Firms that pack and stack goods with robot arms need an electric vacuum gripper for the robot's wrist. They handle cartons, panels and trays that change several times a day, in cells without compressed air. An operator must be able to rearrange the cups by hand to suit each load. The same firm runs and repairs the machines, so its technicians must be able to clean out dust at each cup without opening the tool, and to replace worn parts with hand tools.

The cups work in two zones, switched and monitored separately. If the power fails, an airtight load must stay held. Commands come by Modbus over RS485 or by 24 V digital lines. The gripper bolts under an existing adapter plate with four M5 screws on a 62 mm square and a 6 mm pin on the diagonal, 25 mm from the axis.

The maker builds automation equipment. It has machining, sheet-metal work, welding, printing and assembly, and suppliers of castings, mouldings, extrusions, rubber, electronics, coatings and pneumatic parts.

| Need | Target or limit |
|---|---|
| Load | 8 kg, lifted at up to 5 m/s², with 1.5 times the suction needed |
| Square cup pattern | 190 to 230 mm a side, adjustable |
| Long cup pattern | at least 290 mm long, at most 145 mm wide |
| Unevenness of the load | 5 mm |
| Time to grip a smooth load | 1 s |
| Hand push at any cup, any direction | 100 N, nothing bent or shifted |
| Height, adapter to cup lips | 160 mm |
| Mass | 3 kg |
| Supply | 24 V DC, 12 W |
| Surroundings | IP54, 0 to 40 °C |
| Volume | 600 a year |

**Design reasoning**

**How much suction, and how many cups**

Lifting 8 kg at 5 m/s² takes 8 × (9.81 + 5) = 118 N. With the factor of 1.5 that is 178 N. A 40 mm bellows cup is rated at 42 N at -60 kPa. Four give 168 N, which is too little, and five give 210 N. Four cups of the next size would also do, but a fifth of the same kind can sit in the middle without an arm, supports thin panels there, and keeps one spare part for all positions.

Flat cups would leak on a load that is 5 mm out of level. One and a half folds give 9 mm of travel and spring back by themselves.

**Square and long patterns from one carrier**

The outer cups must form both a 230 mm square and a 290 × 145 mm rectangle. Radial slides cannot make that rectangle. Cross-beams can, but beams of 230 mm would stand 42 mm beyond the cups on each side in the narrow setting and strike neighbouring goods.

Four swivel arms do it. Their pivots lie 60 mm from the centre and each cup lies 124 mm from its pivot. An M8 clamp screw runs in an arc slot of 32.5 mm radius, 75° each way from straight out. A straight arm of that length would fold in only to 302 mm between opposite cups, a square of 213 mm. One of 104 mm would just do, with squares from 188 to 232 mm. A quarter-circle arm leaves more margin, as it sets the cup 34° round from its clamp screw. One end of the same slot then brings opposite cups to 237 mm, and fully out they stand 367 mm apart. That makes squares from 167 to 260 mm. Turned in pairs, the arms give 328 × 128 mm.

The slots face outward, so the clamp screw heads stay at least 6 mm clear of the body's sides and a key reaches them from above. At 10 N·m the screw pulls with about 10 / (0.2 × 0.008) = 6.2 kN. With a friction of 0.15 this holds 6.2 kN × 0.15 × 32.5 mm = 30 N·m. A hand pushing sideways with 100 N makes 12.4 N·m.

The pivot screw must not loosen as the arm turns. It clamps a bronze bush 2.5 mm long to the carrier, and the 2.28 mm arm turns on the bush.

**Thin sheet that takes a leaning hand**

The main bending load on an arm is 100 N up or down at the cup, 98.6 mm from the clamp screw. On the 15.6 mm of width left beside the clamp hole this gives 100 × 98.6 / 13.5 mm³ = 730 MPa. Soft stainless sheet would stay bent. Full-hard 301 yields at 965 MPa, so arms and carrier are both 2.28 mm of that. Where the centre block's screws hold the carrier, 170 mm from the furthest cup, it sees 100 × 170 / 28.6 mm³ = 594 MPa, even if only the block's own 42 mm of width, less two screw holes, carries it.

Aluminium about 4.3 mm thick would be as strong and lighter. Its soft faces would be scored each time an arm is reset, and the mass limit does not demand it.

The price is spring. At its 24 N share of the load an arm bends by about 1.7 mm, which the bellows absorb.

**One motor for two zones**

Two small pumps would need two motors and two drivers in the box. One twin-head diaphragm pump gives each zone its own head. Its diaphragms sweep about 497 mm² × 3.4 mm × 2 × 3,500 a minute = 11.8 L/min, for a rating of 10. At -80 kPa a diaphragm pulls 40 N on a 1.7 mm throw, or 0.07 N·m, against an assumed motor peak of 0.15.

The heads cannot stop separately. Each zone therefore has an unloading valve that lets its head breathe free air while a check valve keeps the zone's vacuum. Cups 2 and 4 form one zone; cups 1, 3 and the middle one form the other.

The release valve is open at rest from cups to check valve, and vents the cups only when powered. With the opposite choice, a power cut would drop the load.

At full speed the pump and the electronics take 11.5 of the 12 W, and each powered valve takes 2 W more. While one zone needs the pump, the board's firmware, still to be written, must therefore power only one valve, in the other zone, and hold the pump to 2,800 turns a minute, four fifths of its speed. With more valves on, it must stop the pump.

**Air across a moving joint**

A rotary seal in each pivot would add four wearing parts. A loose 6 mm tube passing close to the pivot keeps nearly one length through the swing. The tubes are 174 mm from stop to stop on two arms and 179 mm on the others, where they go round the pivot screw.

A 42 mm square distributor joins the tubes. It is 15.3 mm high, because the fittings' hexagons measure 15.0 mm across corners and lie between carrier and body. The zones cross inside it at two levels. From there the air runs in galleries drilled in the base, so the valves need no hoses.

**Keeping dust and water out, and heat moving**

A mesh disc sits behind a circlip in the mouth of each cup's fitting. The technician sees and brushes it from below. The pressure sensors lie behind these discs, so blocked discs look like a grip. The control must treat vacuum with the cups still in the air as a fault.

The base's O-ring lies above the twelve side screws, which keeps their holes outside the seal. It is squeezed from 2 to 1.6 mm. A flat gasket seals the top plate. Silencer and vent plug face down.

The pump is bolted to the base through a flat aluminium bracket in thermal paste, without rubber. It is expected to run about 25 K above the room; that needs a test.

**Processes for 600 a year**

The housing needs the same section over its height: a 4 mm wall, four screw columns and two ribs. A 6063 extrusion gives all of these, while milling from solid would cut most of a 97 × 111 mm block away. Base, top plate and distributor are milled from 6061. Carrier, arms and bracket are flat laser-cut blanks. Stems, nuts and bushes are turned. No made part needs a mould. Pump, valves, cups and fittings are bought, so the technicians can replace them.

**Assembly and service**

Everything inside stands on the open base: valves, then the pump on its bracket, then the board on four posts. Each zone can be leak-tested before the housing goes on. The eight-core lead is clamped in the empty housing, and its plug is pushed in through the open top. One fuller corner lets the housing go on one way only, and a dowel does the same for the top plate. Carrier and distributor hang on four M4 screws from below. Cups unscrew at G1/8.

**Check against the brief**

- Load: met, 210 N against 178 N with all five cups sealed and the load centred under the tool.
- Patterns: met, squares of 167 to 260 mm and a rectangle of 328 × 128 mm. Neighbouring arms turned fully towards each other would collide, so not every combination of angles can be used. Resetting an arm takes a 6 mm key and a 13 mm spanner on the loose nut below. The buyer has yet to say whether that counts as by hand; if not, the nut must be made captive and the screw given a handle.
- Unevenness: met, 9 mm of travel.
- Grip time: to be tested with both zones gripping together. The three-cup zone holds about 53 cm³; 53 / 83 cm³/s × ln(80/20) = 0.9 s. Missed by this zone when the other is unloaded: the slowed pump needs 0.9 / 0.8 = 1.1 s. At half its current a valve would take only 0.5 W and leave the pump its full speed, with all 12 W used. Whether it stays drawn in then has to be worked out, and the model doesn't have this.
- Hand push: met by calculation. The arm sees 730 MPa, or about 790 if the push is oblique at the lip, against 965. The clamp holds 30 N·m against 12.4. The carrier must hold 100 N × 184 mm = 18.4 N·m by friction; its four M4 screws, at 2 N·m each, give 10 kN × 0.15 × 21.6 mm = 32 N·m.
- Height: met, 140.5 mm.
- Mass: estimated at 2.4 to 2.6 kg, to be weighed.
- Supply: 24 V met. Power isn't shown yet: 11 W for the pump and 0.5 W for the electronics make 11.5 W, but each powered valve adds 2 W. At full speed that would give 13.5 W with one zone unloaded, and 19.5 W with all four valves on. Slowed to four fifths, the pump takes 3 + 8 × 0.8 = 9.4 W, even if 3 of its 11 W don't fall with the speed. With one valve on, the whole gripper then takes 11.9 W; with all four on and the pump stopped, 8.5 W. The 11.9 W rests on assumed losses and must be measured. The 24 V rail also allows for peaks of 3.8 A, or 91 W: the board must limit these, or the buyer be asked whether the supply may give them.
- IP54 and 0 to 40 °C: to be tested.
- Power failure: the valves keep the grip; how long depends on leakage and is to be tested.
- Separate zones, adapter pattern and cleaning at the cup: met, with a release valve and a sensor for each zone, four M5 threads on a 62 mm square, a 6 mm pin hole 25 mm from the axis on its diagonal, and discs brushed from below.
- Repair with hand tools: met, as cups, fittings, valves and pump are screwed on and circlips hold the discs.
- Commands: the lead has cores for both types; to be tested once the board's firmware is written.
- Volume: 600 a year suits these processes; not costed.

Two weak spots remain. The cable turns down at a radius of 14.5 mm, about two of its diameters where three are usual. The radius must grow to 20.4 mm before release; the room beyond the gland just allows it. One leaking cup also weakens the others in its zone. If the three-cup zone is lost, the other two cups hold 84 N against the 118 N of a lift, and the load can fall. The instructions therefore make it a condition of use that the robot's cell has a guard that keeps people out of the load's path. This stays open until the buyer confirms that its cells have one.

design.py (build123d, millimetres) builds the pieces and their assembly, and ends with product, the parts list, where each made piece names the folder of its shop programs. Its other words: bodies: what moves as one, the first standing still; joins: how the copies of a body hold; joints: a tree, each at 0 in the pose drawn; holds_by: the pair that keeps a setting, or hand, or load; stops: copies that meet at the end of a range; loops: pins that close a linkage; springs: their two ends; order: each copy with the way it comes from, and how far; show: about six seconds of the product at work; stands: false if it is held, hung or bolted down; mounted: what a wall, door or bench holds; along: threaded on before the wire is fixed; flexes: a piece that bends as the hinge; bends: pressed aside as the other moves; part_of: the larger machine; carries: the load of its use; yearly: how many are made in a year; spec: the ratings, loads, sizes and flows of such a product; drives: what moves each axis; tools: tool points with their payload; harnesses: wires and cables with their ends, holds and runs, cut to length; tolerances: datums, sizes and fits that matter, by piece. Part 1 of 2:

FILE: design.py
"""Electric vacuum gripper: a body with pump, four valves and control board, over four swivel arms and five bellows cups."""

import math
from collections import namedtuple

from build123d import *


# Threads: major diameter, pitch, tap drill, clearance hole
Thread = namedtuple("Thread", "d pitch core clear")
M25 = Thread(2.5, 0.45, 2.05, 2.9)
M3 = Thread(3, 0.5, 2.5, 3.4)
M4 = Thread(4, 0.7, 3.3, 4.5)
M5 = Thread(5, 0.8, 4.2, 5.5)
M6 = Thread(6, 1, 5, 6.6)
M8 = Thread(8, 1.25, 6.8, 8.4)
G18 = Thread(9.73, 0.907, 8.8, 10)  # G1/8, ISO 228
STEM_THREAD = Thread(16, 1, 15, 16.3)
GLAND_THREAD = Thread(16, 1.5, 14.5, 16.5)  # cable entry M16 x 1.5, EN 62444
DRILL_POINT = 118
LEAD_IN = 0.4
TAP_LEAD, TAP_ROOM = 2, 1.5  # in pitches: the lead of a bottoming tap beyond the full thread, and the hole under its tip

# Bellows cup: its rubber is one moulding, drawn as fold and lip so that the lip can move
LIP_D, WAIST_D, FOLD_D, NECK_D = 42.5, 26.5, 44.5, 26
WAIST_Z, FOLD_Z, SHOULDER_Z, NECK_Z = 4.5, 13, 20.5, 26.5
CUP_H, CUP_HEX, CUP_HEX_H, CUP_HEX_TURN = 35, 23, 6.3, 14
FOLD_RIM_W, FOLD_RIM_H = 2, 1.8
CUP_WALL, CUP_SPIGOT_D, CUP_BORE, CUP_THREAD_L = 1.6, 20, 5, 6
CUP_STROKE = 9
CUP_SEAL_D, CUP_SEAL_T = 14, 1

# Filter: a mesh disc in the mouth of each cup's fitting, behind a circlip DIN 472; it is seen, brushed and changed through the cup
FILTER_D, FILTER_T, FILTER_RIM, FILTER_SEAT_D, FILTER_ROOM_H = 15.8, 1, 0.9, 16, 1.5
CLIP_T, CLIP_W, CLIP_LUG, CLIP_HOLE, CLIP_GAP = 1, 2, 3.8, 1.7, 4.2
CLIP_GROOVE_D, CLIP_GROOVE_W, CLIP_Z = 16.8, 1.1, SHOULDER_Z + 1.5

# Cup stem and its nut
STEM_FLANGE_D, STEM_FLANGE_H, STEM_FLANGE_R = 22, 3.2, 1
STEM_L, STEM_PLAIN_L = 10.2, 2
NUT_AF = 23.812  # 15/16 inch hexagon bar for a 24 mm spanner
NUT_H, NUT_FACE_D, NUT_FACE_H = 8, 21, 1
PORT_THREAD_L, STEM_PORT_DEPTH = 7.4, 9  # every G1/8 port has the full thread of ISO 16030

# Push-in elbow, straight fitting and tube
TUBE_D = 6
TUBE_BORE, SOCKET_DEPTH = 4, 14  # each push-in socket ends in a stop for the tube
ELBOW_HEX, ELBOW_HEX_H, ELBOW_AXIS_H = 8, 5.5, 17.5
STUD_SEAL_D, STUD_SEAL_BORE, STUD_SEAL_T = 7.8, 5.1, 0.5  # under the hexagon of every M5 elbow and barb
ELBOW_D, ELBOW_KNEE_D, ELBOW_RING_D = 13, 10.5, 12
ELBOW_SOCKET_FROM, ELBOW_SOCKET_TO, ELBOW_TURN = 7.3, 19, 207
ELBOW_THREAD_L, ELBOW_BORE, ELBOW_BARB = 4, 2.5, 0.3
COLLAR_GAP, COLLAR_T = 1, 1.7
FITTING_HEX, FITTING_H, FITTING_THREAD_L = 13, 10.3, 5

# Arms and carrier
SHEET = 2.28
PIVOT_R, SLOT_R, SLOT_HALF_ANGLE, SLOT_W = 60, 32.5, 75, 8.5
LOBE_R, LOBE_BLEND = 45, 15
ARM_R, ARM_W, ARM_EYE_R, ARM_BLEND = 87.5, 24, 14.3, 20  # a quarter circle
ARM_SET = 15.5  # the clamp screw's angle from the middle of its slot
ARM_REACH = ARM_R * math.sqrt(2)
CLAMP_ANGLE = math.degrees(math.asin(SLOT_R / 2 / ARM_R)) - 45  # from the line pivot to cup
PIVOT_D, BUSH_PLAY, BUSH_BORE, BUSH_CHAMFER = 11, 0.04, 8.2, 0.3
BUSH_L = 2.5  # longer than the arm is thick: the pivot screw clamps only the bush to the carrier, and the arm turns free under its head
WASHER_T = 1.6
ARM_ANGLES = (0, 90, 180, 270)

# Distributor
BLOCK_W, BLOCK_H, BLOCK_R = 42, 15.3, 5
PILOT_D, PILOT_PLAY = 20, 0.3  # centres the carrier and seats the middle cup
BLOCK_SCREW_X, BLOCK_SCREW_Y = 14, 16.5
DOWEL_AT, DOWEL_D, DOWEL_L, DOWEL_SEAT, DOWEL_HOLE = (14, -9), 3, 14, 9, 2.98
PORT_SHIFT = 4  # each tube leaves to one side of its pivot screw
CROSS_D, CROSS_OFFSET, CROSS_SHIFT, WELL_D = 3, 2.5, 2.7, 5.5  # the two channels cross at two levels
RISER_X, RISER_Y, DUCT_W, DUCT_DEPTH = -7.5, 9, 4, 2.8
GASKET_T, GASKET_SEAT = 1.5, 1.2  # both gaskets are squeezed by 20% and fill under 85% of their seats
PORT_GASKET_RIM, PORT_WINDOW_W, GASKET_PLAY = 6, 5.5, 0.4

# Housing and top plate
BODY_X, BODY_Y, BODY_H, BODY_R = 97, 111, 86, 5
WALL, COLUMN_R, COLUMN_BLEND = 4, 4.3, 2
LID_T, LID_FLOOR, LID_LAND, TOP_GASKET_W = 7.5, 3.5, 1, 2.2
SPIGOT_H, SPIGOT_W, SPIGOT_PLAY = 2, 1.5, 0.5  # enters the bore as extruded
BOSS_D, BOSS_H, LID_POCKET_R = 10, 6, 4
CORNER_X, CORNER_Y, CORNER_BORE_D, CORNER_BORE_H = 42.5, 50, 8, 4.2
MOUNT_SQUARE = 62
PIN_R, PIN_ANGLE, PIN_D = 25, 225, 6  # pin hole 6 H7 on the circle of ISO 9409-1-50
SIDE_Z, SIDE_PAIR, SIDE_PAIR_Y, SIDE_SINK = 4.3, 20, 24.5, 4.8
SIDE_SCREW_L, SIDE_HEAD_D = 8, 4.7  # at 0.5 N m the twelve screws draw the wall onto the base, and grip it with 1.5 kN
KEY_SEAT, KEY_HOLE = 4, 4  # the top plate's dowel enters the one rib that is drilled; turned round, it stands on the other, and no screw reaches its thread
HOUSING_H = BODY_H - LID_T

# Cable gland and cable
GLAND_Z = 55  # over the housing's lower edge
GLAND_AF, GLAND_H, GLAND_HEX_H, GLAND_NECK_D = 19, 21, 3.5, 16
GLAND_NUT_FROM, GLAND_NUT_TO = 11.5, 17
GLAND_THREAD_L, GLAND_SEAL_D, GLAND_SQUEEZE, GLAND_BORE, LOCKNUT_H = 7.5, 12.2, 1.1, 9.8, 2.8
GLAND_CORD, GLAND_SINK = 1, 18.8  # an O-ring in the countersink, squeezed by 18% under the hexagon
CABLE_D, CABLE_OUT, CABLE_DROP = 6.8, 41.5, 30.5
CABLE_BEND_R = 14.5

# Base with the air galleries
# Its flange lies in the housing's skirt, which has the side holes; the O-ring passes these freely, and meets the rebate over a ramp
BASE_T, FLANGE_H, BASE_PLAY, FIT_BAND = 14, 8.4, 0.1, 0.03
REBATE_WALL, REBATE_R, SKIRT_WALL, SKIRT_H, RAMP_ANGLE = 3.5, 8, 2.5, 8.6, 30
KEY_CORNER_R = 5  # one corner of flange and skirt is fuller, so that the housing fits one way only
RAMP_W = REBATE_WALL - SKIRT_WALL
BASE_X, BASE_Y = BODY_X - 2 * (SKIRT_WALL + BASE_PLAY), BODY_Y - 2 * (SKIRT_WALL + BASE_PLAY)
CORD, GROOVE_W, GROOVE_DEPTH, GROOVE_Z = 2, 2.6, 1.5, 10.1  # squeezed by 20%; 13 to 31% at the limits, with the wall drawn in
GALLERY_Z, PLUG_L, SINTER_L = 4.4, 6, 4.5
BARB_HEX, BARB_HEX_H, BARB_D, BARB_L, BARB_BORE, BARB_THREAD_L = 7, 3, 3, 6, 2, 4.5
CHECK_SEAT_D, CHECK_L, CHECK_PLAY, CHECK_ROOT_D, CHECK_GROOVE_W = 6, 6, 0.1, 4.5, 1.4
HOSE_D = 5

# Solenoid valves. Each channel has two alike: the inner one vents the cups; the outer one lets its pump head breathe
# free air, so that the check valve holds this channel at its set vacuum while the motor runs on for the other
VALVE_X, VALVE_PORT_Y, VALVE_PITCH, VALVE_SCREW_X = -29, 6, 25, 10
RELEASE_Y = RISER_Y + VALVE_PORT_Y
UNLOAD_Y = RELEASE_Y + VALVE_PITCH
VALVE_W, VALVE_L, VALVE_R, VALVE_SHIFT, VALVE_BLOCK_H, VALVE_H = 26, 16, 6, 1.5, 7.5, 26
VALVE_GAP_Y = RELEASE_Y + VALVE_PITCH / 2 - VALVE_SHIFT
COIL_W, CORE_D = 14, 9
PLUNGER_D, PLUNGER_L, VALVE_SEAT_Z, VALVE_STROKE, VALVE_PORT_D = 7, 12, 3.5, 0.8, 2.5
VALVE_SEAL_BORE, VALVE_SEAL_D, VALVE_SEAL_SEAT, SMALL_CORD = 3, 5.2, 0.8, 1

# Twin-head diaphragm pump, bought for 10 L/min and -80 kPa
PUMP_X, PUMP_W, CRANKCASE_L, PUMP_BORE = 23, 36, 38, 26
PUMP_FOOT_H, PUMP_SCREW_X, PUMP_SCREW_Y, PUMP_THREAD_L = 3, 12, 10, 7
DIAPHRAGM_T, CHAMBER_T, FLAP_T, HEAD_T = 1.5, 5.5, 0.5, 10.5
CHAMBER_D, CHAMBER_GAP = 30, 0.3  # the diaphragm's free diameter, and the room round the rod's disc at the top of the stroke
PUMP_PORT_Y, FLAP_X, EXHAUST_X, EXHAUST_Y, PUMP_DUCT_D = 31, 5, -15.5, 7.5, 2.5
MOTOR_D, MOTOR_H, SHAFT_D, MAGNET_D, MAGNET_H = 38, 20, 4, 20, 11
THROW, ECCENTRIC_D, RUN_PLAY, PUMP_RPM = 1.7, 8, 0.04, 3500
SHAFT_BEARING_D, SHAFT_BEARING_W, ROD_BEARING_D, ROD_BEARING_W = 9, 4, 12, 3.5
ROD_L, ROD_OFFSET, ROD_DISC_D, ROD_DISC_T, ROD_STUD_D = (CRANKCASE_L + DIAPHRAGM_T) / 2, 2, 20, 1, 4

# Pump bracket. It lies in thermal paste between crankcase and base, and leads the pump's 11 W into the housing:
# running without pause, the pump stays 25 K over the room. The rods shake the tool with only about 1.5 N
BRACKET_T, BRACKET_SCREW_Y, BRACKET_EDGE, VENT_Y, VENT_WINDOW_D = 2.66, 41, 4.5, 28, 8
HEAD_POCKET_D, HEAD_POCKET_H = 7, 3.5  # in the base, for the heads of the pump's screws

# Control board
BOARD_X, BOARD_W, BOARD_L, BOARD_T, BOARD_R, BOARD_HOLE = -20, 42, 88, 1.6, 3, 3.2
BAY_W, BAY_L = 12.5, 26  # the sensors' hoses come up through this bay in the edge
STANDOFF_X, STANDOFF_Y, STANDOFF_L, STANDOFF_AF, STANDOFF_THREAD_L, STUD_L = 17, 40, 30, 5.5, 6, 6
SENSOR_X, SENSOR_Y, SENSOR_W, SENSOR_H = -24, 39, 7, 3.5

# Heights over the cup lips
ARM_Z = CUP_H + CUP_SEAL_T + STEM_FLANGE_H
CARRIER_Z, ARM_TOP = ARM_Z - SHEET, ARM_Z + SHEET
PORT_Z = ARM_Z + BLOCK_H / 2
BODY_Z = ARM_Z + BLOCK_H
DECK_Z, LID_Z, TOP_Z = BODY_Z + BASE_T, BODY_Z + HOUSING_H, BODY_Z + BODY_H
PUMP_Z = DECK_Z + BRACKET_T + PUMP_FOOT_H
BARB_Z = DECK_Z + STUD_SEAL_T
BOARD_Z = DECK_Z + STANDOFF_L

UP, DOWN = (0, 0, 1), (0, 0, -1)
RISING = (Align.CENTER, Align.CENTER, Align.MIN)
HANGING = (Align.CENTER, Align.CENTER, Align.MAX)
SIDES = (1, -1)  # in the body, channel A (cups 2 and 4) lies at +y, channel B (cups 1, 3 and 5) at -y


def polar(r, angle):
    return r * math.cos(math.radians(angle)), r * math.sin(math.radians(angle))


def corners(x, y, about=0):
    return [(about + x, y), (about - x, y), (about - x, -y), (about + x, -y)]


def side_points(width, length):
    """The twelve side screws on the faces of a box: (point, direction inward)."""
    pair = [s * SIDE_PAIR / 2 for s in SIDES]
    narrow = [((x, s * length / 2, SIDE_Z), (0, -s, 0)) for s in SIDES for x in pair]
    wide = [((s * width / 2, t * SIDE_PAIR_Y + y, SIDE_Z), (-s, 0, 0)) for s in SIDES for t in SIDES for y in pair]
    return narrow + wide


CORNER_SCREWS = corners(CORNER_X, CORNER_Y)
MOUNT_POINTS = corners(MOUNT_SQUARE / 2, MOUNT_SQUARE / 2)
PIN_AT = polar(PIN_R, PIN_ANGLE)
BLOCK_SCREWS = corners(BLOCK_SCREW_X, BLOCK_SCREW_Y)
RIBS = [(0, s * CORNER_Y) for s in SIDES]
KEY_AT = RIBS[0]
PUMP_SCREWS = corners(PUMP_SCREW_X, PUMP_SCREW_Y, PUMP_X)
BRACKET_SCREWS = corners(PUMP_SCREW_X, BRACKET_SCREW_Y, PUMP_X)
BOARD_HOLES = [(x, s * y) for s in SIDES for x, y in ((STANDOFF_X, STANDOFF_Y), (-STANDOFF_X, VALVE_GAP_Y))]
STANDOFFS = [(BOARD_X + x, y) for x, y in BOARD_HOLES]
SENSORS = [(SENSOR_X, s * SENSOR_Y) for s in SIDES]
VALVE_SCREWS = corners(VALVE_SCREW_X, RELEASE_Y, VALVE_X) + corners(VALVE_SCREW_X, UNLOAD_Y, VALVE_X)
RISERS = [(RISER_X, s * RISER_Y) for s in SIDES]
DUCT_STARTS = [(0, 0), (RISER_X, -CROSS_SHIFT)]
CHECK_VALVES = [(VALVE_X, s * RELEASE_Y) for s in SIDES]
SUCTION_PORTS = [(VALVE_X, s * VALVE_GAP_Y) for s in SIDES]
EXHAUST_AT, VENT_AT = (VALVE_X, 0), (PUMP_X, VENT_Y)
BARBS = RISERS + [EXHAUST_AT] + SUCTION_PORTS
PORT_WAYS = [(1, 0), (0, 1), (-1, 0), (0, -1)]

# Hole tables. depth: of the full diameter; thread_depth: to the tap's tip; sink: countersink diameter; flat: flat floor
Drilling = namedtuple("Drilling", "at along d depth thread thread_depth sink flat reamed", defaults=(None, 0, 0, False, False))


def tapped(at, along, thread, full_thread, depth=None, flat=False):
    tip = round(full_thread + TAP_LEAD * thread.pitch, 1)
    return Drilling(at, along, thread.core, depth or math.ceil(10 * (tip + TAP_ROOM * thread.pitch)) / 10, thread, tip, thread.d + LEAD_IN, flat)


def on_block_side(x, y, shift, rise=0):
    """A place on the distributor's side that faces (x, y), and the direction inward."""
    return (x * BLOCK_W / 2 - y * shift, y * BLOCK_W / 2 + x * shift, BLOCK_H / 2 + rise), (-x, -y, 0)


LID_HOLES = [
    *[tapped((x, y, LID_T), DOWN, M5, 8) for x, y in MOUNT_POINTS],
    Drilling((*PIN_AT, LID_T), DOWN, PIN_D, 8, sink=PIN_D + LEAD_IN, flat=True, reamed=True),
]
LID_KEY_HOLE = Drilling((*KEY_AT, GASKET_SEAT), UP, DOWEL_HOLE, KEY_SEAT + 0.5, flat=True, reamed=True)
HOUSING_TOP_HOLES = [
    *[tapped((x, y, HOUSING_H), DOWN, M4, 8) for x, y in CORNER_SCREWS],
    Drilling((*KEY_AT, HOUSING_H), DOWN, KEY_HOLE, DOWEL_L - KEY_SEAT, sink=KEY_HOLE + LEAD_IN),
]
HOUSING_SIDE_HOLES = [Drilling(at, along, M25.clear, SKIRT_WALL + 1, sink=SIDE_SINK) for at, along in side_points(BODY_X, BODY_Y)]
GLAND_HOLE = Drilling((-BODY_X / 2, 0, GLAND_Z), (1, 0, 0), GLAND_THREAD.clear, WALL + 1, sink=GLAND_SINK)
GALLERIES = [  # from the risers to the release valves, and from the check valves to the pump's barbs and the unloading valves
    *[tapped((-BASE_X / 2, s * RISER_Y, GALLERY_Z), (1, 0, 0), M6, PLUG_L + 1, BASE_X / 2 + RISER_X) for s in SIDES],
    *[tapped((VALVE_X, s * BASE_Y / 2, GALLERY_Z), (0, -s, 0), M6, PLUG_L + 1, BASE_Y / 2 - RELEASE_Y) for s in SIDES],
]
BASE_SIDE_HOLES = [tapped(at, along, M25, 6) for at, along in side_points(BASE_X, BASE_Y)]
CHECK_SEATS = [Drilling((x, y, BASE_T), DOWN, CHECK_SEAT_D, CHECK_L, sink=CHECK_SEAT_D + 2 * LEAD_IN, flat=True) for x, y in CHECK_VALVES]
BASE_TOP_HOLES = [
    *[tapped((x, y, BASE_T), DOWN, M3, 6.5) for x, y in BRACKET_SCREWS + STANDOFFS],
    *[tapped((x, y, BASE_T), DOWN, M3, 5) for x, y in VALVE_SCREWS],
    *[Drilling((x, y, BASE_T), DOWN, HEAD_POCKET_D, HEAD_POCKET_H, flat=True) for x, y in PUMP_SCREWS],
    *[tapped((x, y, BASE_T), DOWN, M5, 6, BASE_T) for x, y in RISERS + [EXHAUST_AT]],
    *[tapped((x, y, BASE_T), DOWN, M5, 5, BASE_T - GALLERY_Z) for x, y in SUCTION_PORTS],
    *[Drilling((x, y, BASE_T), DOWN, M4.core, BASE_T - GALLERY_Z) for x, y in CHECK_VALVES],
    *[Drilling((VALVE_X, s * (y - VALVE_PORT_Y), BASE_T), DOWN, VALVE_PORT_D, BASE_T - GALLERY_Z) for s in SIDES for y in (RELEASE_Y, UNLOAD_Y)],
]
BASE_BOTTOM_HOLES = [
    *[tapped((x, y, 0), UP, M4, 8.5) for x, y in BLOCK_SCREWS],
    *[tapped((x, y, 0), UP, G18, SINTER_L + 1, flat=True) for x, y in (EXHAUST_AT, VENT_AT)],
    Drilling((*VENT_AT, 0), UP, M5.core, BASE_T + 1),
    Drilling((*DOWEL_AT, 0), UP, DOWEL_D + 0.3, DOWEL_L - DOWEL_SEAT + 1, sink=DOWEL_D + 1),
]
BLOCK_TOP_HOLES = [
    *[Drilling((x, y, BLOCK_H), DOWN, M4.clear, BLOCK_H + 1) for x, y in BLOCK_SCREWS],
    Drilling((*DUCT_STARTS[0], BLOCK_H), DOWN, WELL_D, (BLOCK_H + CROSS_D) / 2 - CROSS_OFFSET - 0.2, flat=True),
    Drilling((*DUCT_STARTS[1], BLOCK_H), DOWN, M4.core, BLOCK_H / 2 + CROSS_OFFSET),
    Drilling((*DOWEL_AT, BLOCK_H), DOWN, DOWEL_HOLE, DOWEL_SEAT + 0.5, sink=DOWEL_D + 0.6, reamed=True),
]
BLOCK_SIDE_HOLES = [  # channel A's holes along y meet in a well from above, channel B's along x in the middle cup's port
    *[tapped(*on_block_side(x, y, PORT_SHIFT), G18, PORT_THREAD_L, flat=True) for x, y in PORT_WAYS],
    *[Drilling(*on_block_side(x, y, CROSS_SHIFT, CROSS_OFFSET if y else -CROSS_OFFSET), CROSS_D, BLOCK_W / 2 + 1) for x, y in PORT_WAYS],
]
MIDDLE_PORT = tapped((0, 0, -STEM_FLANGE_H), UP, G18, PORT_THREAD_L, flat=True)
CUP_PORT = MIDDLE_PORT._replace(depth=STEM_PORT_DEPTH, thread_depth=PORT_THREAD_L)  # cut with a threading bar: the stem is too short for a tap's lead
ELBOW_PORT = tapped((0, 0, STEM_L), DOWN, M5, STEM_L + STEM_FLANGE_H - STEM_PORT_DEPTH + 1)


def point_length(d):
    return d / 2 / math.tan(math.radians(DRILL_POINT / 2))


def drill(holes):
    """Cuts the holes of a table into the part that is being built."""
    for hole in holes:
        with Locations(Plane(hole.at, z_dir=hole.along)):
            Cylinder(hole.d / 2, hole.depth, align=RISING, mode=Mode.SUBTRACT)
            if hole.thread:
                Cylinder(hole.thread.d / 2, hole.thread_depth, align=RISING, mode=Mode.SUBTRACT)
            if hole.sink:
                Cone(hole.sink / 2, 0, hole.sink / 2, align=RISING, mode=Mode.SUBTRACT)
            if not hole.flat:
                with Locations((0, 0, hole.depth)):
                    Cone(hole.d / 2, 0, point_length(hole.d), align=RISING, mode=Mode.SUBTRACT)


def half_section(*points):
    """A closed outline of (radius, z), to be revolved about z."""
    with BuildSketch(Plane.XZ) as section:
        with BuildLine():
            Polyline(*points, close=True)
        make_face()
    return section.sketch


def hexagon(af, z0, z1, both_ends=False):
    """A hexagon whose corners are chamfered at 30 degrees."""
    flat, corner = af / 2 - 0.1, af / math.sqrt(3) + 0.1
    drop = (corner - flat) * math.tan(math.radians(30))
    foot = [(flat, z0), (corner, z0 + drop)] if both_ends else [(corner, z0)]
    with BuildPart() as prism:
        with BuildSketch(Plane.XY.offset(z0)):
            RegularPolygon(af / 2, 6, major_radius=False)
        extrude(amount=z1 - z0)
        revolve(half_section((0, z0), *foot, (corner, z1 - drop), (flat, z1), (0, z1)), Axis.Z, mode=Mode.INTERSECT)
    return prism.part


def ring(outside, inside, height):
    with BuildPart() as sleeve:
        Cylinder(outside / 2, height, align=RISING)
        Cylinder(inside / 2, height, align=RISING, mode=Mode.SUBTRACT)
    return sleeve.part


def o_ring(bore, cord):
    with BuildPart() as seal:
        Torus((bore + cord) / 2, cord / 2)
    return seal.part


def rounded_rectangle(width, length, radius, inset=0):
    with BuildSketch() as outline:
        RectangleRounded(width - 2 * inset, length - 2 * inset, radius - inset)
    return outline.sketch


def body_outline(inset=0):
    return rounded_rectangle(BODY_X, BODY_Y, BODY_R, inset)


def rebate_outline(inset=0):
    return rounded_rectangle(BODY_X - 2 * REBATE_WALL, BODY_Y - 2 * REBATE_WALL, REBATE_R, inset)


def skirt_outline(inset=0):
    """The inside of the housing's skirt, with the key corner at +x +y."""
    with BuildSketch() as skirt:
        add(rebate_outline(inset - RAMP_W))
        RectangleRounded(BODY_X / 2 - SKIRT_WALL - inset, BODY_Y / 2 - SKIRT_WALL - inset, KEY_CORNER_R - inset, align=Align.MIN)
    return skirt.sketch


def room_outline(inset=0):
    """The inside of the housing's profile, with a screw column in each corner and a rib on each narrow side."""
    x, y, r = BODY_X / 2 - WALL - inset, BODY_Y / 2 - WALL - inset, COLUMN_R + inset
    with BuildSketch() as room:
        Rectangle(2 * x, 2 * y)
        with Locations(*corners(CORNER_X + r, CORNER_Y + r)):
            RectangleRounded(4 * r, 4 * r, r, mode=Mode.SUBTRACT)
        with Locations(*RIBS):
            Circle(r, mode=Mode.SUBTRACT)
        offset(amount=inset - COLUMN_BLEND)
        offset(amount=COLUMN_BLEND - inset)
    return room.sketch


def lid_pocket_outline():
    """The top plate's lightening pocket, cut off at the corners and ribs to clear the spigot."""
    inset = WALL + SPIGOT_PLAY + SPIGOT_W
    with BuildSketch() as pocket:
        Rectangle(BODY_X - 2 * inset, BODY_Y - 2 * inset)
        chamfer(pocket.vertices(), 2 * COLUMN_R)
        with Locations(*RIBS):
            Circle(COLUMN_R + SPIGOT_PLAY + SPIGOT_W, mode=Mode.SUBTRACT)
        offset(amount=-LID_POCKET_R)
        offset(amount=LID_POCKET_R)
    return pocket.sketch


def port_gasket_outline(inset=0):
    with BuildSketch() as outline:
        with Locations((RISER_X / 2, 0)):
            rim = PORT_GASKET_RIM - inset
            RectangleRounded(2 * rim - RISER_X, 2 * RISER_Y + 2 * rim, rim)
    return outline.sketch


def duct_outlines(width=DUCT_W):
    """Two ducts in the distributor's top lead each channel to its riser."""
    with BuildSketch() as ducts:
        for start, riser in zip(DUCT_STARTS, RISERS):
            SlotCenterPoint((Vector(start) + Vector(riser)) / 2, riser, width)
    return ducts.sketch


def carrier_outline():
    with BuildSketch() as plate:
        with PolarLocations(PIVOT_R, 4):
            Circle(LOBE_R)
        Circle(PIVOT_R / 2)
        fillet([v for v in plate.vertices() if abs(abs(v.X) - abs(v.Y)) < 0.01], LOBE_BLEND)
        with BuildLine(mode=Mode.PRIVATE):
            track = CenterArc((0, 0), SLOT_R, -SLOT_HALF_ANGLE, 2 * SLOT_HALF_ANGLE)
        with PolarLocations(PIVOT_R, 4):
            SlotArc(track, SLOT_W, mode=Mode.SUBTRACT)
            Circle(M8.clear / 2, mode=Mode.SUBTRACT)
        Circle((PILOT_D + PILOT_PLAY) / 2, mode=Mode.SUBTRACT)
        with Locations(*BLOCK_SCREWS):
            Circle(M4.clear / 2, mode=Mode.SUBTRACT)
    return plate.sketch


def arm_outline(pivot_d=PIVOT_D):
    """The pivot is the origin, and the cup lies on +x."""
    with BuildSketch() as strip:
        with BuildLine(mode=Mode.PRIVATE):
            spine = CenterArc(polar(ARM_R, 45), ARM_R, 225, 90)
        SlotArc(spine, ARM_W)
        with Locations((ARM_REACH, 0)):
            Circle(ARM_EYE_R)
        fillet([v for v in strip.vertices() if v.X > ARM_REACH / 2 and abs(v.Y) > 0.01], ARM_BLEND)
        Circle(pivot_d / 2, mode=Mode.SUBTRACT)
        with Locations(polar(SLOT_R, CLAMP_ANGLE)):
            Circle(M8.clear / 2, mode=Mode.SUBTRACT)
        with Locations((ARM_REACH, 0)):
            Circle(STEM_THREAD.clear / 2, mode=Mode.SUBTRACT)
    return strip.sketch


def board_outline():
    with BuildSketch() as outline:
        Rectangle(BOARD_W, BOARD_L)
        with Locations((BOARD_W / 2, 0)):
            Rectangle(2 * BAY_W, BAY_L, mode=Mode.SUBTRACT)
        fillet(outline.vertices(), BOARD_R)
    return outline.sketch


# ---- Made pieces ----


def make_housing():
    with BuildPart() as housing:
        extrude(body_outline(), HOUSING_H)
        extrude(room_outline(), HOUSING_H, mode=Mode.SUBTRACT)
        extrude(rebate_outline(), BASE_T, mode=Mode.SUBTRACT)  # seat of the base
        extrude(Pos(Z=SKIRT_H) * rebate_outline(-RAMP_W), RAMP_W / math.tan(math.radians(RAMP_ANGLE)), taper=RAMP_ANGLE, mode=Mode.SUBTRACT)
        extrude(skirt_outline(), SKIRT_H, mode=Mode.SUBTRACT)
        chamfer(housing.faces().sort_by(Axis.Z)[0].inner_wires()[0].edges(), LEAD_IN)
        drill(HOUSING_TOP_HOLES + HOUSING_SIDE_HOLES + [GLAND_HOLE])
    return housing.part


def make_top_plate():
    with BuildPart() as plate:
        extrude(body_outline(), LID_T)
        extrude(body_outline(LID_LAND), GASKET_SEAT, mode=Mode.SUBTRACT)
        extrude(Pos(Z=-SPIGOT_H) * room_outline(SPIGOT_PLAY), SPIGOT_H + GASKET_SEAT)
        chamfer(plate.faces().sort_by(Axis.Z)[0].edges(), LEAD_IN)
        extrude(Pos(Z=-SPIGOT_H) * lid_pocket_outline(), SPIGOT_H + LID_T - LID_FLOOR, mode=Mode.SUBTRACT)
        with Locations(*[(x, y, -BOSS_H) for x, y in MOUNT_POINTS]):  # bosses keep the holes blind
            Cylinder(BOSS_D / 2, BOSS_H + LID_T, align=RISING)
        with Locations((*PIN_AT, -SPIGOT_H)):
            Cylinder(BOSS_D / 2, SPIGOT_H + LID_T, align=RISING)
        with Locations(*[(x, y, LID_T) for x, y in CORNER_SCREWS]):
            CounterBoreHole(M4.clear / 2, CORNER_BORE_D / 2, CORNER_BORE_H)
        drill(LID_HOLES + [LID_KEY_HOLE])
    return plate.part


def make_top_gasket():
    with BuildPart() as gasket:
        extrude(body_outline(WALL - TOP_GASKET_W), GASKET_T)
        extrude(room_outline(), GASKET_T, mode=Mode.SUBTRACT)
        with Locations(*CORNER_SCREWS, *RIBS):
            Hole(M4.clear / 2)
    return gasket.part


def make_base():
    with BuildPart() as base:
        extrude(rebate_outline(BASE_PLAY), BASE_T)
        chamfer(base.faces().sort_by(Axis.Z)[-1].edges(), LEAD_IN)
        groove = rebate_outline() - rebate_outline(BASE_PLAY + GROOVE_DEPTH)
        extrude(Pos(Z=GROOVE_Z) * groove, GROOVE_W, mode=Mode.SUBTRACT)
        extrude(skirt_outline(BASE_PLAY), FLANGE_H)
        drill(GALLERIES + BASE_SIDE_HOLES + CHECK_SEATS + BASE_TOP_HOLES + BASE_BOTTOM_HOLES)
    return base.part


def make_distributor():
    with BuildPart() as block:
        extrude(rounded_rectangle(BLOCK_W, BLOCK_W, BLOCK_R), BLOCK_H)
        Cylinder(PILOT_D / 2, STEM_FLANGE_H, align=HANGING)
        chamfer(block.faces().sort_by(Axis.Z)[0].edges(), LEAD_IN)
        extrude(Pos(Z=BLOCK_H) * port_gasket_outline(), -GASKET_SEAT, mode=Mode.SUBTRACT)
        extrude(Pos(Z=BLOCK_H) * duct_outlines(), -DUCT_DEPTH, mode=Mode.SUBTRACT)
        drill(BLOCK_TOP_HOLES + BLOCK_SIDE_HOLES + [MIDDLE_PORT])
    return block.part


def make_port_gasket():
    with BuildPart() as gasket:
        extrude(port_gasket_outline(GASKET_PLAY), GASKET_T)
        extrude(duct_outlines(PORT_WINDOW_W), GASKET_T, UP, mode=Mode.SUBTRACT)
    return gasket.part


def make_carrier():
    with BuildPart() as carrier:
        extrude(carrier_outline(), SHEET, UP)
    return carrier.part


def make_arm():
    with BuildPart() as arm:
        extrude(arm_outline(), SHEET, UP)
    return arm.part


def make_pivot_bush():
    with BuildPart() as bush:
        Cylinder((PIVOT_D - BUSH_PLAY) / 2, BUSH_L, align=RISING)
        chamfer(bush.edges().filter_by(GeomType.CIRCLE), BUSH_CHAMFER)
        Hole(BUSH_BORE / 2)
    return bush.part


def make_cup_stem():
    with BuildPart() as stem:
        Cylinder(STEM_FLANGE_D / 2, STEM_FLANGE_H, align=HANGING)
        fillet(stem.faces().sort_by(Axis.Z)[0].edges(), STEM_FLANGE_R)
        Cylinder(STEM_THREAD.d / 2, STEM_L, align=RISING)
        chamfer(stem.faces().sort_by(Axis.Z)[-1].edges(), 2 * LEAD_IN)
        drill([CUP_PORT, ELBOW_PORT])
    return stem.part


def make_stem_nut():
    with BuildPart() as nut:
        add(hexagon(NUT_AF, NUT_FACE_H, NUT_H))
        Cylinder(NUT_FACE_D / 2, NUT_FACE_H, align=RISING)
        drill([tapped((0, 0, 0), UP, STEM_THREAD, NUT_H)])
    return nut.part


def make_pump_bracket():
    """A flat foot that fits either way up and either way round, with a window over the base's vent."""
    with BuildPart() as bracket:
        extrude(rounded_rectangle(2 * PUMP_SCREW_X, 2 * BRACKET_SCREW_Y, 0, -BRACKET_EDGE), BRACKET_T)
        with Locations(*corners(PUMP_SCREW_X, BRACKET_SCREW_Y), *corners(PUMP_SCREW_X, PUMP_SCREW_Y)):
            Hole(M3.clear / 2)
        with Locations((0, VENT_Y), (0, -VENT_Y)):
            Hole(VENT_WINDOW_D / 2)
    return bracket.part


def make_control_board():
    with BuildPart() as board:
        extrude(board_outline(), BOARD_T)
        with Locations(*BOARD_HOLES):
            Hole(BOARD_HOLE / 2)
    return board.part


# ---- Bought units: cups and air fittings ----


def make_cup_fitting():
    with BuildPart() as fitting:
        add(hexagon(CUP_HEX, CUP_H - CUP_HEX_H, CUP_H, both_ends=True))
        spigot, collar, stud, top = CUP_SPIGOT_D / 2, NECK_D / 2 - 0.2, G18.d / 2, CUP_H + CUP_THREAD_L
        revolve(half_section((0, SHOULDER_Z), (spigot, SHOULDER_Z), (spigot, NECK_Z), (collar, NECK_Z), (collar, CUP_H - CUP_HEX_H),
                             (stud, CUP_H - CUP_HEX_H), (stud, top - LEAD_IN), (stud - LEAD_IN, top), (0, top)), Axis.Z)
        Cylinder(CUP_BORE / 2, top, align=RISING, mode=Mode.SUBTRACT)
        seat, mesh, floor = FILTER_SEAT_D / 2, FILTER_D / 2 - FILTER_RIM, CLIP_Z + CLIP_GROOVE_W + FILTER_T
        revolve(half_section((0, SHOULDER_Z), (seat + LEAD_IN, SHOULDER_Z), (seat, SHOULDER_Z + LEAD_IN), (seat, floor), (mesh, floor),
                             (mesh, floor + FILTER_ROOM_H), (0, floor + FILTER_ROOM_H)), Axis.Z, mode=Mode.SUBTRACT)
        with Locations((0, 0, CLIP_Z)):
            Cylinder(CLIP_GROOVE_D / 2, CLIP_GROOVE_W, align=RISING, mode=Mode.SUBTRACT)
    return fitting.part


def make_cup_bellows():
    """Neck and fold with its rounded rim, from the waist upward."""
    waist, fold, neck, spigot = WAIST_D / 2, FOLD_D / 2, NECK_D / 2, CUP_SPIGOT_D / 2
    fold_z, shoulder_z, neck_z = FOLD_Z - WAIST_Z, SHOULDER_Z - WAIST_Z, NECK_Z - WAIST_Z
    under, over = fold_z - FOLD_RIM_H / 2, fold_z + FOLD_RIM_H / 2
    with BuildPart() as bellows:
        with BuildSketch(Plane.XZ) as section:
            Polygon((waist, 0), (fold - FOLD_RIM_W, under - 0.5), (fold, under), (fold, over), (neck + 0.4, shoulder_z), (neck, neck_z), (spigot, neck_z),
                    (spigot, shoulder_z - CUP_WALL), (neck - 0.5, shoulder_z - CUP_WALL), (fold - 1.6 * CUP_WALL, fold_z), (waist - 1.4 * CUP_WALL, 0), align=None)
            fillet(section.vertices().group_by(Axis.X)[-1], 1.2)
            fillet(section.vertices().sort_by_distance((neck, shoulder_z))[0], 2)
        revolve(axis=Axis.Z)
    return bellows.part


def make_cup_lip():
    with BuildPart() as lip:
        inside = WAIST_D / 2 - 1.4 * CUP_WALL
        revolve(half_section((LIP_D / 2 - 1, 0), (LIP_D / 2, 0), (LIP_D / 2, 0.4), (WAIST_D / 2, WAIST_Z), (inside, WAIST_Z), (inside, WAIST_Z - 1)), Axis.Z)
    return lip.part


def make_cup_seal():
    return ring(CUP_SEAL_D, G18.clear, CUP_SEAL_T)


def elbow_spigot():
    """The barbed spigot of the stud, over which the elbow's body is snapped."""
    r, z = ELBOW_BORE / 2 + 1, ELBOW_HEX_H
    with BuildPart() as spigot:
        revolve(half_section((0, z), (r, z), (r, z + 2), (r + ELBOW_BARB, z + 2), (r, z + 4), (0, z + 4)), Axis.Z)
    return spigot.part


def make_elbow_stud():
    with BuildPart() as stud:
        Cylinder(M5.d / 2, ELBOW_THREAD_L, align=HANGING)
        chamfer(stud.faces().sort_by(Axis.Z)[0].edges(), LEAD_IN)
        add(hexagon(ELBOW_HEX, 0, ELBOW_HEX_H, both_ends=True))
        add(elbow_spigot())
        Hole(ELBOW_BORE / 2)
    return stud.part


def make_elbow_body():
    socket = Plane((0, 0, ELBOW_AXIS_H), z_dir=(1, 0, 0))
    r, foot = ELBOW_D / 2, ELBOW_RING_D / 2
    with BuildPart() as body:
        with Locations(socket.offset(ELBOW_SOCKET_FROM)):
            Cylinder(r, ELBOW_SOCKET_TO - ELBOW_SOCKET_FROM, align=RISING)
        fillet(body.edges().filter_by(GeomType.CIRCLE), 0.6)
        revolve(half_section((0, ELBOW_HEX_H), (foot - 1.5, ELBOW_HEX_H), (foot, ELBOW_HEX_H + 1.1), (foot, ELBOW_HEX_H + 2.3), (r, ELBOW_HEX_H + 2.9),
                             (r, ELBOW_AXIS_H - 0.8), (r - 0.5, ELBOW_AXIS_H - 0.3), (0, ELBOW_AXIS_H - 0.3)), Axis.Z)
        with BuildSketch(Plane.XY.offset(ELBOW_AXIS_H)) as knee:
            with Locations((-ELBOW_KNEE_D / 2, 0)):
                Rectangle(ELBOW_KNEE_D / 2 + ELBOW_SOCKET_FROM, ELBOW_KNEE_D / 2, align=Align.MIN)
            fillet(knee.vertices().group_by(Axis.X)[0].sort_by(Axis.Y)[-1], ELBOW_KNEE_D / 2 - 0.5)
        revolve(axis=Axis(socket.origin, socket.z_dir))
        add(elbow_spigot(), mode=Mode.SUBTRACT)
        Cylinder(ELBOW_BORE / 2, ELBOW_AXIS_H, align=RISING, mode=Mode.SUBTRACT)
        for d, start in ((TUBE_BORE, -TUBE_BORE / 2), (TUBE_D + 0.2, ELBOW_SOCKET_TO - SOCKET_DEPTH)):  # air way and tube socket
            with Locations(socket.offset(start)):
                Cylinder(d / 2, ELBOW_SOCKET_TO - start, align=RISING, mode=Mode.SUBTRACT)
        add(socket.offset(ELBOW_SOCKET_TO) * release_collar(ELBOW_RING_D))
    return body.part


def release_collar(d):
    """The release collar of a push-in socket, whose mouth is z = 0."""
    with BuildPart() as collar:
        with Locations((0, 0, COLLAR_GAP)):
            Cylinder(d / 2, COLLAR_T, align=RISING)
            fillet(collar.edges().filter_by(GeomType.CIRCLE), 0.4)
            Cylinder(TUBE_D / 2 + 1, COLLAR_GAP + 3, align=HANGING)
        Hole(TUBE_D / 2 + 0.1)
    return collar.part


def make_fitting_collar():
    return release_collar(TUBE_D + 4)


def make_fitting_body():
    with BuildPart() as body:
        Cylinder(G18.d / 2, FITTING_THREAD_L, align=HANGING)
        Cylinder(FITTING_HEX / 2 - 0.4, FITTING_H, align=RISING)
        chamfer(body.edges().group_by(Axis.Z)[0] + body.edges().group_by(Axis.Z)[-1], LEAD_IN)
        add(hexagon(FITTING_HEX, 0, FITTING_H / 2))
        Hole(TUBE_BORE / 2)
        with Locations((0, 0, FITTING_H)):
            Cylinder(TUBE_D / 2 + 0.1, SOCKET_DEPTH, align=HANGING, mode=Mode.SUBTRACT)
            Cylinder(TUBE_D / 2 + 1, 4, align=HANGING, mode=Mode.SUBTRACT)
    return body.part


def hose_tail():
    """A barb for hose of 3 mm bore."""
    r = BARB_D / 2
    with BuildPart() as tail:
        revolve(half_section((0, 0), (r, 0), (r, BARB_L / 2), (r + 0.3, BARB_L / 2), (r - 0.1, BARB_L), (0, BARB_L)), Axis.Z)
    return tail.part


def make_hose_barb():
    with BuildPart() as barb:
        Cylinder(M5.d / 2, BARB_THREAD_L, align=HANGING)
        chamfer(barb.faces().sort_by(Axis.Z)[0].edges(), LEAD_IN)
        add(hexagon(BARB_HEX, 0, BARB_HEX_H))
        add(Pos(Z=BARB_HEX_H) * hose_tail())
        Hole(BARB_BORE / 2)
    return barb.part


def make_check_valve():
    """A cartridge, flush with the base under the release valve, whose O-ring seals on its face."""
    with BuildPart() as cartridge:
        Cylinder((CHECK_SEAT_D - CHECK_PLAY) / 2, CHECK_L, align=HANGING)
        chamfer(cartridge.faces().sort_by(Axis.Z)[0].edges(), LEAD_IN)
        add(Pos(Z=-(CHECK_L + CHECK_GROOVE_W) / 2) * ring(CHECK_SEAT_D, CHECK_ROOT_D, CHECK_GROOVE_W), mode=Mode.SUBTRACT)
        Cylinder(BARB_D / 2, CHECK_L + 1.5, align=HANGING)  # the beak, so that it seats one way up only
        Hole(BARB_BORE / 2)
    return cartridge.part


def make_sintered_plug():
    with BuildPart() as plug:
        Cylinder(G18.d / 2, SINTER_L, align=RISING)
        chamfer(plug.edges().filter_by(GeomType.CIRCLE), LEAD_IN)
        with BuildSketch():
            RegularPolygon(2.5, 6, major_radius=False)
        extrude(amount=SINTER_L - 1.5, mode=Mode.SUBTRACT)
        with Locations((0, 0), *[polar(1.6, 60 * k) for k in range(6)]):
            Hole(0.6)
    return plug.part


def make_filter():
    with BuildPart() as disc:
        add(ring(FILTER_D, FILTER_D - 2 * FILTER_RIM, FILTER_T))
        with Locations((0, 0, FILTER_T / 2)):
            Cylinder(FILTER_D / 2 - FILTER_RIM, 0.15)
        with Locations((0, 0), *[polar(2 * row, 60 * k / row) for row in (1, 2, 3) for k in range(6 * row)]):
            Hole(0.5)
    return disc.part


def make_filter_circlip():
    """DIN 472, as it sits in its groove."""
    outer = CLIP_GROOVE_D / 2
    reach, across = outer - CLIP_LUG + CLIP_HOLE, CLIP_GAP / 2 + CLIP_HOLE
    turn = math.asin(across / reach)
    with BuildPart() as clip:
        with BuildSketch() as flat:
            Circle(outer + CLIP_W)
            with Locations((0, -0.2 * CLIP_W)):
                Circle(outer - 0.8 * CLIP_W, mode=Mode.SUBTRACT)
            with Locations(Rot(Z=math.degrees(turn)) * Pos(-CLIP_GAP / 4, -outer)):
                Rectangle(2 * CLIP_HOLE + CLIP_GAP / 2, 2 * CLIP_LUG)
            mirror(about=Plane.YZ)
            Circle(outer, mode=Mode.INTERSECT)
            Rectangle(CLIP_GAP, 2 * outer, align=(Align.CENTER, Align.MAX), mode=Mode.SUBTRACT)
            fillet(flat.vertices(), 0.2 * CLIP_W)
            with Locations(*[(s * across, -reach * math.cos(turn)) for s in SIDES]):
                Circle(CLIP_HOLE / 2, mode=Mode.SUBTRACT)
        extrude(amount=CLIP_T)
    return clip.part


def make_base_seal():
    """An O-ring as it lies, stretched into the base's groove."""
    path = rebate_outline((BASE_PLAY + GROOVE_DEPTH) / 2).wire()
    with BuildPart() as seal:
        with BuildSketch(Plane(path @ 0, z_dir=path % 0)):
            Circle(CORD / 2)
        sweep(path=path)
    return seal.part


def make_pressure_sensor():
    with BuildPart() as sensor:
        Box(SENSOR_W, SENSOR_W, SENSOR_H, align=RISING)
        add(Pos(Z=SENSOR_H) * hose_tail())
        with Locations((0, 0, SENSOR_H / 2)):
            Cylinder(0.6, SENSOR_H + BARB_L, align=RISING, mode=Mode.SUBTRACT)
    return sensor.part


# ---- Bought units: solenoid valve ----
# Its return spring and seat seals are left out


def make_valve_body():
    """The seat under the plunger is open at rest, the vent's seat over it is shut, and the common port lies beside it."""
    with BuildPart() as body:
        with BuildSketch():
            with Locations((0, -VALVE_SHIFT)):
                RectangleRounded(VALVE_W, VALVE_L, VALVE_R)
        extrude(amount=VALVE_BLOCK_H)
        Cylinder(CORE_D / 2, VALVE_H + 1, align=RISING)
        with Locations((VALVE_SCREW_X, 0), (-VALVE_SCREW_X, 0)):
            Hole(M3.clear / 2)
        Hole(VALVE_PORT_D / 2)
        with Locations((0, 0, VALVE_SEAT_Z)):
            Cylinder(PLUNGER_D / 2 + RUN_PLAY, PLUNGER_L + VALVE_STROKE, align=RISING, mode=Mode.SUBTRACT)
            Box(VALVE_PORT_D + 0.5, VALVE_PORT_Y + 1.5, VALVE_PORT_D, align=(Align.CENTER, Align.MAX, Align.MIN), mode=Mode.SUBTRACT)
        with Locations((0, 0), (0, -VALVE_PORT_Y)):
            Cylinder(VALVE_PORT_D / 2, VALVE_SEAT_Z, align=RISING, mode=Mode.SUBTRACT)
            Cylinder(VALVE_SEAL_D / 2, VALVE_SEAL_SEAT, align=RISING, mode=Mode.SUBTRACT)
    return body.part


def make_valve_coil():
    with BuildPart() as coil:
        with BuildSketch(Plane.XY.offset(VALVE_BLOCK_H)):
            RectangleRounded(COIL_W, COIL_W, 2)
            Circle(CORE_D / 2, mode=Mode.SUBTRACT)
        extrude(amount=VALVE_H - VALVE_BLOCK_H)
    return coil.part


def make_valve_plunger():
    with BuildPart() as plunger:
        revolve(half_section((0, 0), (2, 0), (2, 3), (PLUNGER_D / 2, 3), (PLUNGER_D / 2, PLUNGER_L), (0, PLUNGER_L)), Axis.Z)
        with PolarLocations(PLUNGER_D / 2, 2):  # flutes for the vent air
            Hole(1.3)
    return plunger.part


# ---- Bought units: pump. Its origin is the middle of the crankcase; a head's pieces are stacked along their own z ----
# The two heads sweep 11.8 L/min, and compress 5 to 1. The motor's windings and driver are left out


def make_pump_crankcase():
    with BuildPart() as case:
        with BuildSketch(Plane.XZ):
            RectangleRounded(PUMP_W, PUMP_W, 2)
            Circle(PUMP_BORE / 2, mode=Mode.SUBTRACT)
        extrude(amount=CRANKCASE_L / 2, both=True)
        chamfer(case.edges().filter_by(GeomType.CIRCLE).group_by(SortBy.RADIUS)[-1], (CHAMBER_D - PUMP_BORE) / 2)
        with Locations(Plane((EXHAUST_X, 0, 0), z_dir=(0, CRANKCASE_L / 2, -EXHAUST_Y))):  # exhaust duct from head to head
            Hole(PUMP_DUCT_D / 2)
        with Locations((0, 0, PUMP_W / 2)):
            CounterBoreHole(SHAFT_D / 2 + 1, SHAFT_BEARING_D / 2, SHAFT_BEARING_W, PUMP_W / 2)
        outlet = Plane((-PUMP_W / 2, 0, 0), z_dir=(-1, 0, 0))
        add(outlet * hose_tail())
        with Locations(outlet.offset(BARB_L)):
            Cylinder(BARB_BORE / 2, BARB_L + PUMP_W / 2 + EXHAUST_X, align=HANGING, mode=Mode.SUBTRACT)
        with Locations((0, 0, -PUMP_W / 2 - PUMP_FOOT_H)):
            Box(PUMP_W - 4, CRANKCASE_L, PUMP_FOOT_H, align=RISING)
            with Locations(*corners(PUMP_SCREW_X, PUMP_SCREW_Y)):
                Cylinder(M3.d / 2, PUMP_THREAD_L, align=RISING, mode=Mode.SUBTRACT)
    return case.part


def make_pump_motor_stator():
    foot, top = PUMP_W / 2, PUMP_W / 2 + MOTOR_H
    gap, seat = MAGNET_D / 2 + 0.5, top - 1 - SHAFT_BEARING_W
    with BuildPart() as stator:
        revolve(half_section((gap, foot), (MOTOR_D / 2, foot), (MOTOR_D / 2, top - 1), (MOTOR_D / 2 - 1, top), (SHAFT_D / 2 + 1, top),
                             (SHAFT_D / 2 + 1, top - 1), (SHAFT_BEARING_D / 2, top - 1), (SHAFT_BEARING_D / 2, seat), (gap, seat)), Axis.Z)
    return stator.part


def make_pump_rotor():
    crank = ROD_OFFSET + ROD_BEARING_W / 2 + 0.1
    with BuildPart() as rotor:
        Cylinder((SHAFT_D - RUN_PLAY) / 2, PUMP_W / 2 + MOTOR_H - 0.5, align=RISING)
        with Locations((0, 0, PUMP_W / 2 + (MOTOR_H - 1 - SHAFT_BEARING_W) / 2)):
            Cylinder(MAGNET_D / 2, MAGNET_H)
            Cylinder(SHAFT_D / 2 + 0.7, MOTOR_H - 1.2 - SHAFT_BEARING_W)  # shoulders between the bearings
        with Locations((THROW, 0, 0)):
            Cylinder((ECCENTRIC_D - RUN_PLAY) / 2, 2 * crank)
            Cylinder(ECCENTRIC_D / 2 + 0.7, 2 * ROD_OFFSET - ROD_BEARING_W - 0.2)
        with Locations((THROW, 0, -crank)):
            Cylinder(ECCENTRIC_D / 2 + 0.7, 1, align=HANGING)
        with Locations((-THROW, 0, crank)):  # counterweight
            Cylinder(ECCENTRIC_D / 2 + 3, 3, align=RISING)
    return rotor.part


def make_pump_shaft_bearing():
    return ring(SHAFT_BEARING_D, SHAFT_D, SHAFT_BEARING_W)


def make_pump_rod_bearing():
    return ring(ROD_BEARING_D, ECCENTRIC_D, ROD_BEARING_W)

def make_pump_rod():
    """The big end is the origin; two discs clamp the diaphragm at +y."""
    with BuildPart() as rod:
        with BuildSketch(Plane.XY.offset(ROD_OFFSET)):
            Circle(ROD_BEARING_D / 2 + 1.5)
            Rectangle(5, ROD_L - DIAPHRAGM_T, align=(Align.CENTER, Align.MIN))
            Circle(ROD_BEARING_D / 2, mode=Mode.SUBTRACT)
        extrude(amount=ROD_BEARING_W / 2, both=True)
        with Locations(Plane((0, ROD_L, 0), z_dir=(0, 1, 0))):
            Cylinder(ROD_DISC_D / 2, DIAPHRAGM_T + 2 * ROD_DISC_T)
            Cylinder(ROD_DISC_D / 2, DIAPHRAGM_T, mode=Mode.SUBTRACT)
            Cylinder(ROD_STUD_D / 2, DIAPHRAGM_T)
    return rod.part


def head_outline():
    with BuildSketch() as outline:
        RectangleRounded(PUMP_W, PUMP_W, 2)
        with Locations((EXHAUST_X, EXHAUST_Y)):
            Circle(PUMP_DUCT_D / 2, mode=Mode.SUBTRACT)
    return outline.sketch


def make_pump_diaphragm():
    with BuildPart() as diaphragm:
        extrude(head_outline(), DIAPHRAGM_T)
        Hole(ROD_STUD_D / 2)
    return diaphragm.part


def make_pump_chamber():
    with BuildPart() as chamber:
        extrude(head_outline(), CHAMBER_T)
        Cone(CHAMBER_D / 2, ROD_DISC_D / 2 + CHAMBER_GAP, THROW + ROD_DISC_T + CHAMBER_GAP, align=RISING, mode=Mode.SUBTRACT)
        with Locations((-FLAP_X, 0)):  # seat of the outlet flap
            Hole(PUMP_DUCT_D / 2)
        with Locations((FLAP_X, 0, CHAMBER_T)):  # the inlet flap opens into this
            CounterBoreHole(PUMP_DUCT_D / 2, 3.2, 1.2)
    return chamber.part


def make_pump_flaps():
    with BuildPart() as sheet:
        extrude(head_outline(), FLAP_T)
        with BuildSketch():
            with Locations((FLAP_X, 0), (-FLAP_X, 0)):
                Circle(3)
                Circle(2, mode=Mode.SUBTRACT)
                Rectangle(2, 4, align=(Align.CENTER, Align.MIN), mode=Mode.SUBTRACT)
        extrude(amount=FLAP_T, mode=Mode.SUBTRACT)
    return sheet.part


def make_pump_head():
    port = PUMP_PORT_Y - (CRANKCASE_L / 2 + DIAPHRAGM_T + CHAMBER_T + FLAP_T)
    inlet = Plane((-PUMP_W / 2, 0, port), z_dir=(-1, 0, 0))
    with BuildPart() as head:
        extrude(rounded_rectangle(PUMP_W, PUMP_W, 2), HEAD_T)
        chamfer(head.faces().sort_by(Axis.Z)[-1].edges(), 1)
        add(inlet * hose_tail())
        with Locations(inlet.offset(BARB_L)):
            Cylinder(BARB_BORE / 2, BARB_L + PUMP_W / 2 + FLAP_X, align=HANGING, mode=Mode.SUBTRACT)
        with Locations((FLAP_X, 0)):
            Cylinder(PUMP_DUCT_D / 2, port + 1.5, align=RISING, mode=Mode.SUBTRACT)
        with BuildSketch():  # from the outlet flap to the exhaust duct
            SlotCenterPoint(((EXHAUST_X + 2 - FLAP_X) / 2, EXHAUST_Y / 2), (-FLAP_X, 0), 6.6)
        extrude(amount=2, mode=Mode.SUBTRACT)
        with BuildSketch(Plane.XY.offset(HEAD_T)):  # four sunk head screws
            with Locations(*corners(PUMP_W / 2 - 5, PUMP_W / 2 - 5)):
                Circle(3.1)
                Circle(2.7, mode=Mode.SUBTRACT)
                RegularPolygon(1.25, 6, major_radius=False)
        extrude(amount=-2, mode=Mode.SUBTRACT)
    return head.part


# ---- Bought units: cable gland ----


def make_gland_body():
    with BuildPart() as body:
        Cylinder(GLAND_THREAD.d / 2, GLAND_THREAD_L, align=HANGING)
        chamfer(body.faces().sort_by(Axis.Z)[0].edges(), LEAD_IN)
        add(hexagon(GLAND_AF, 0, GLAND_HEX_H))
        Cylinder(GLAND_NECK_D / 2, GLAND_NUT_TO, align=RISING)
        with Locations((0, 0, GLAND_NUT_TO)):
            CounterBoreHole(GLAND_BORE / 2, GLAND_SEAL_D / 2, GLAND_NUT_TO - GLAND_NUT_FROM)
    return body.part


def make_gland_seal():
    return ring(GLAND_SEAL_D, CABLE_D, GLAND_H - 1 - GLAND_NUT_FROM + GLAND_SQUEEZE)


def make_gland_dome_nut():
    with BuildPart() as nut:
        with Locations((0, 0, GLAND_NUT_TO)):
            Cylinder(GLAND_AF / 2 - 0.1, GLAND_H - GLAND_NUT_TO, align=RISING)
        fillet(nut.faces().sort_by(Axis.Z)[-1].edges(), 3)
        add(hexagon(GLAND_AF, GLAND_NUT_FROM, GLAND_NUT_TO, both_ends=True))
        for d, height in ((GLAND_NECK_D, GLAND_NUT_TO), (GLAND_SEAL_D, GLAND_H - 1), (CABLE_D + 1.5, GLAND_H)):
            Cylinder(d / 2, height, align=RISING, mode=Mode.SUBTRACT)
    return nut.part


def make_gland_locknut():
    return hexagon_nut(GLAND_THREAD, GLAND_AF, LOCKNUT_H)


# ---- Standard parts ----


def cap_screw(thread, length):
    """ISO 4762."""
    head, key = {M3: (5.5, 2.5), M4: (7, 3), M8: (13, 6)}[thread]
    with BuildPart() as screw:
        Cylinder(head / 2, thread.d, align=RISING)
        fillet(screw.faces().sort_by(Axis.Z)[-1].edges(), thread.d / 10)
        Cylinder(thread.d / 2, length, align=HANGING)
        chamfer(screw.faces().sort_by(Axis.Z)[0].edges(), thread.pitch / 2)
        with BuildSketch(Plane.XY.offset(thread.d)):
            RegularPolygon(key / 2, 6, major_radius=False)
        extrude(amount=-0.55 * thread.d, mode=Mode.SUBTRACT)
    return screw.part


def make_side_screw():
    """ISO 14581."""
    r, head, tip = M25.d / 2, SIDE_HEAD_D / 2, M25.pitch / 2
    with BuildPart() as screw:
        revolve(half_section((0, 0), (0, -SIDE_SCREW_L), (r - tip, -SIDE_SCREW_L), (r, tip - SIDE_SCREW_L), (r, r - SIDE_SINK / 2),
                             (head, head - SIDE_SINK / 2), (head, 0)), Axis.Z)
        with BuildSketch():
            RegularPolygon(1.2, 6)
        extrude(amount=-0.8, mode=Mode.SUBTRACT)
    return screw.part


def set_screw(thread, length, tip):
    """ISO 4026."""
    with BuildPart() as screw:
        Cylinder(thread.d / 2, length, align=HANGING)
        chamfer(screw.faces().sort_by(Axis.Z)[0].edges(), (thread.d - tip) / 2)
        with BuildSketch():
            RegularPolygon(thread.d / 4, 6, major_radius=False)
        extrude(amount=-2, mode=Mode.SUBTRACT)
    return screw.part


def hexagon_nut(thread, af, height, insert=0):
    """ISO 4032, or ISO 7040 with the height of its nylon insert."""
    with BuildPart() as nut:
        add(hexagon(af, 0, height, both_ends=True))
        if insert:
            Cylinder(0.47 * af, height + insert, align=RISING)
            fillet(nut.faces().sort_by(Axis.Z)[-1].edges(), insert / 3)
        Hole(thread.d / 2)
    return nut.part


def make_dowel():
    with BuildPart() as pin:
        Cylinder(DOWEL_D / 2, DOWEL_L, align=RISING)
        chamfer(pin.edges().filter_by(GeomType.CIRCLE), 0.3)
    return pin.part


def make_standoff():
    with BuildPart() as post:
        Cylinder(0.59 * STANDOFF_AF, STANDOFF_L, align=RISING)
        chamfer(post.edges().filter_by(GeomType.CIRCLE), 0.08 * STANDOFF_AF)
        with BuildSketch():
            RegularPolygon(STANDOFF_AF / 2, 6, major_radius=False, rotation=30)
        extrude(amount=STANDOFF_L, mode=Mode.INTERSECT)
        with Locations((0, 0, STANDOFF_L)):
            Cylinder(M3.d / 2, STANDOFF_THREAD_L, align=HANGING, mode=Mode.SUBTRACT)
        Cylinder(M3.d / 2 - 0.65 * M3.pitch, 1.5 * M3.pitch, align=HANGING)  # undercut
        with Locations((0, 0, -1.5 * M3.pitch)):
            Cylinder(M3.d / 2, STUD_L - 1.5 * M3.pitch, align=HANGING)
        chamfer(post.edges().group_by(Axis.Z)[0], 0.6 * M3.pitch)
    return post.part


# ---- Places ----

FLIP = Rot(X=180)
AT_PIVOTS = [Rot(Z=a) * Pos(PIVOT_R, 0) * Rot(Z=ARM_SET - CLAMP_ANGLE) for a in ARM_ANGLES]
AT_CLAMPS = [p * Pos(*polar(SLOT_R, CLAMP_ANGLE)) for p in AT_PIVOTS]
AT_TIPS = [p * Pos(ARM_REACH, 0) for p in AT_PIVOTS]
AT_CUPS = [p * Rot(Z=CUP_HEX_TURN) for p in AT_TIPS] + [Location()]
AT_ELBOWS = [p * Pos(Z=ARM_Z + STEM_L + STUD_SEAL_T) * Rot(Z=ELBOW_TURN) for p in AT_TIPS]
AT_ELBOW_MOUTHS = [p * Pos(ELBOW_SOCKET_TO, 0, ELBOW_AXIS_H) * Rot(Y=90) for p in AT_ELBOWS]
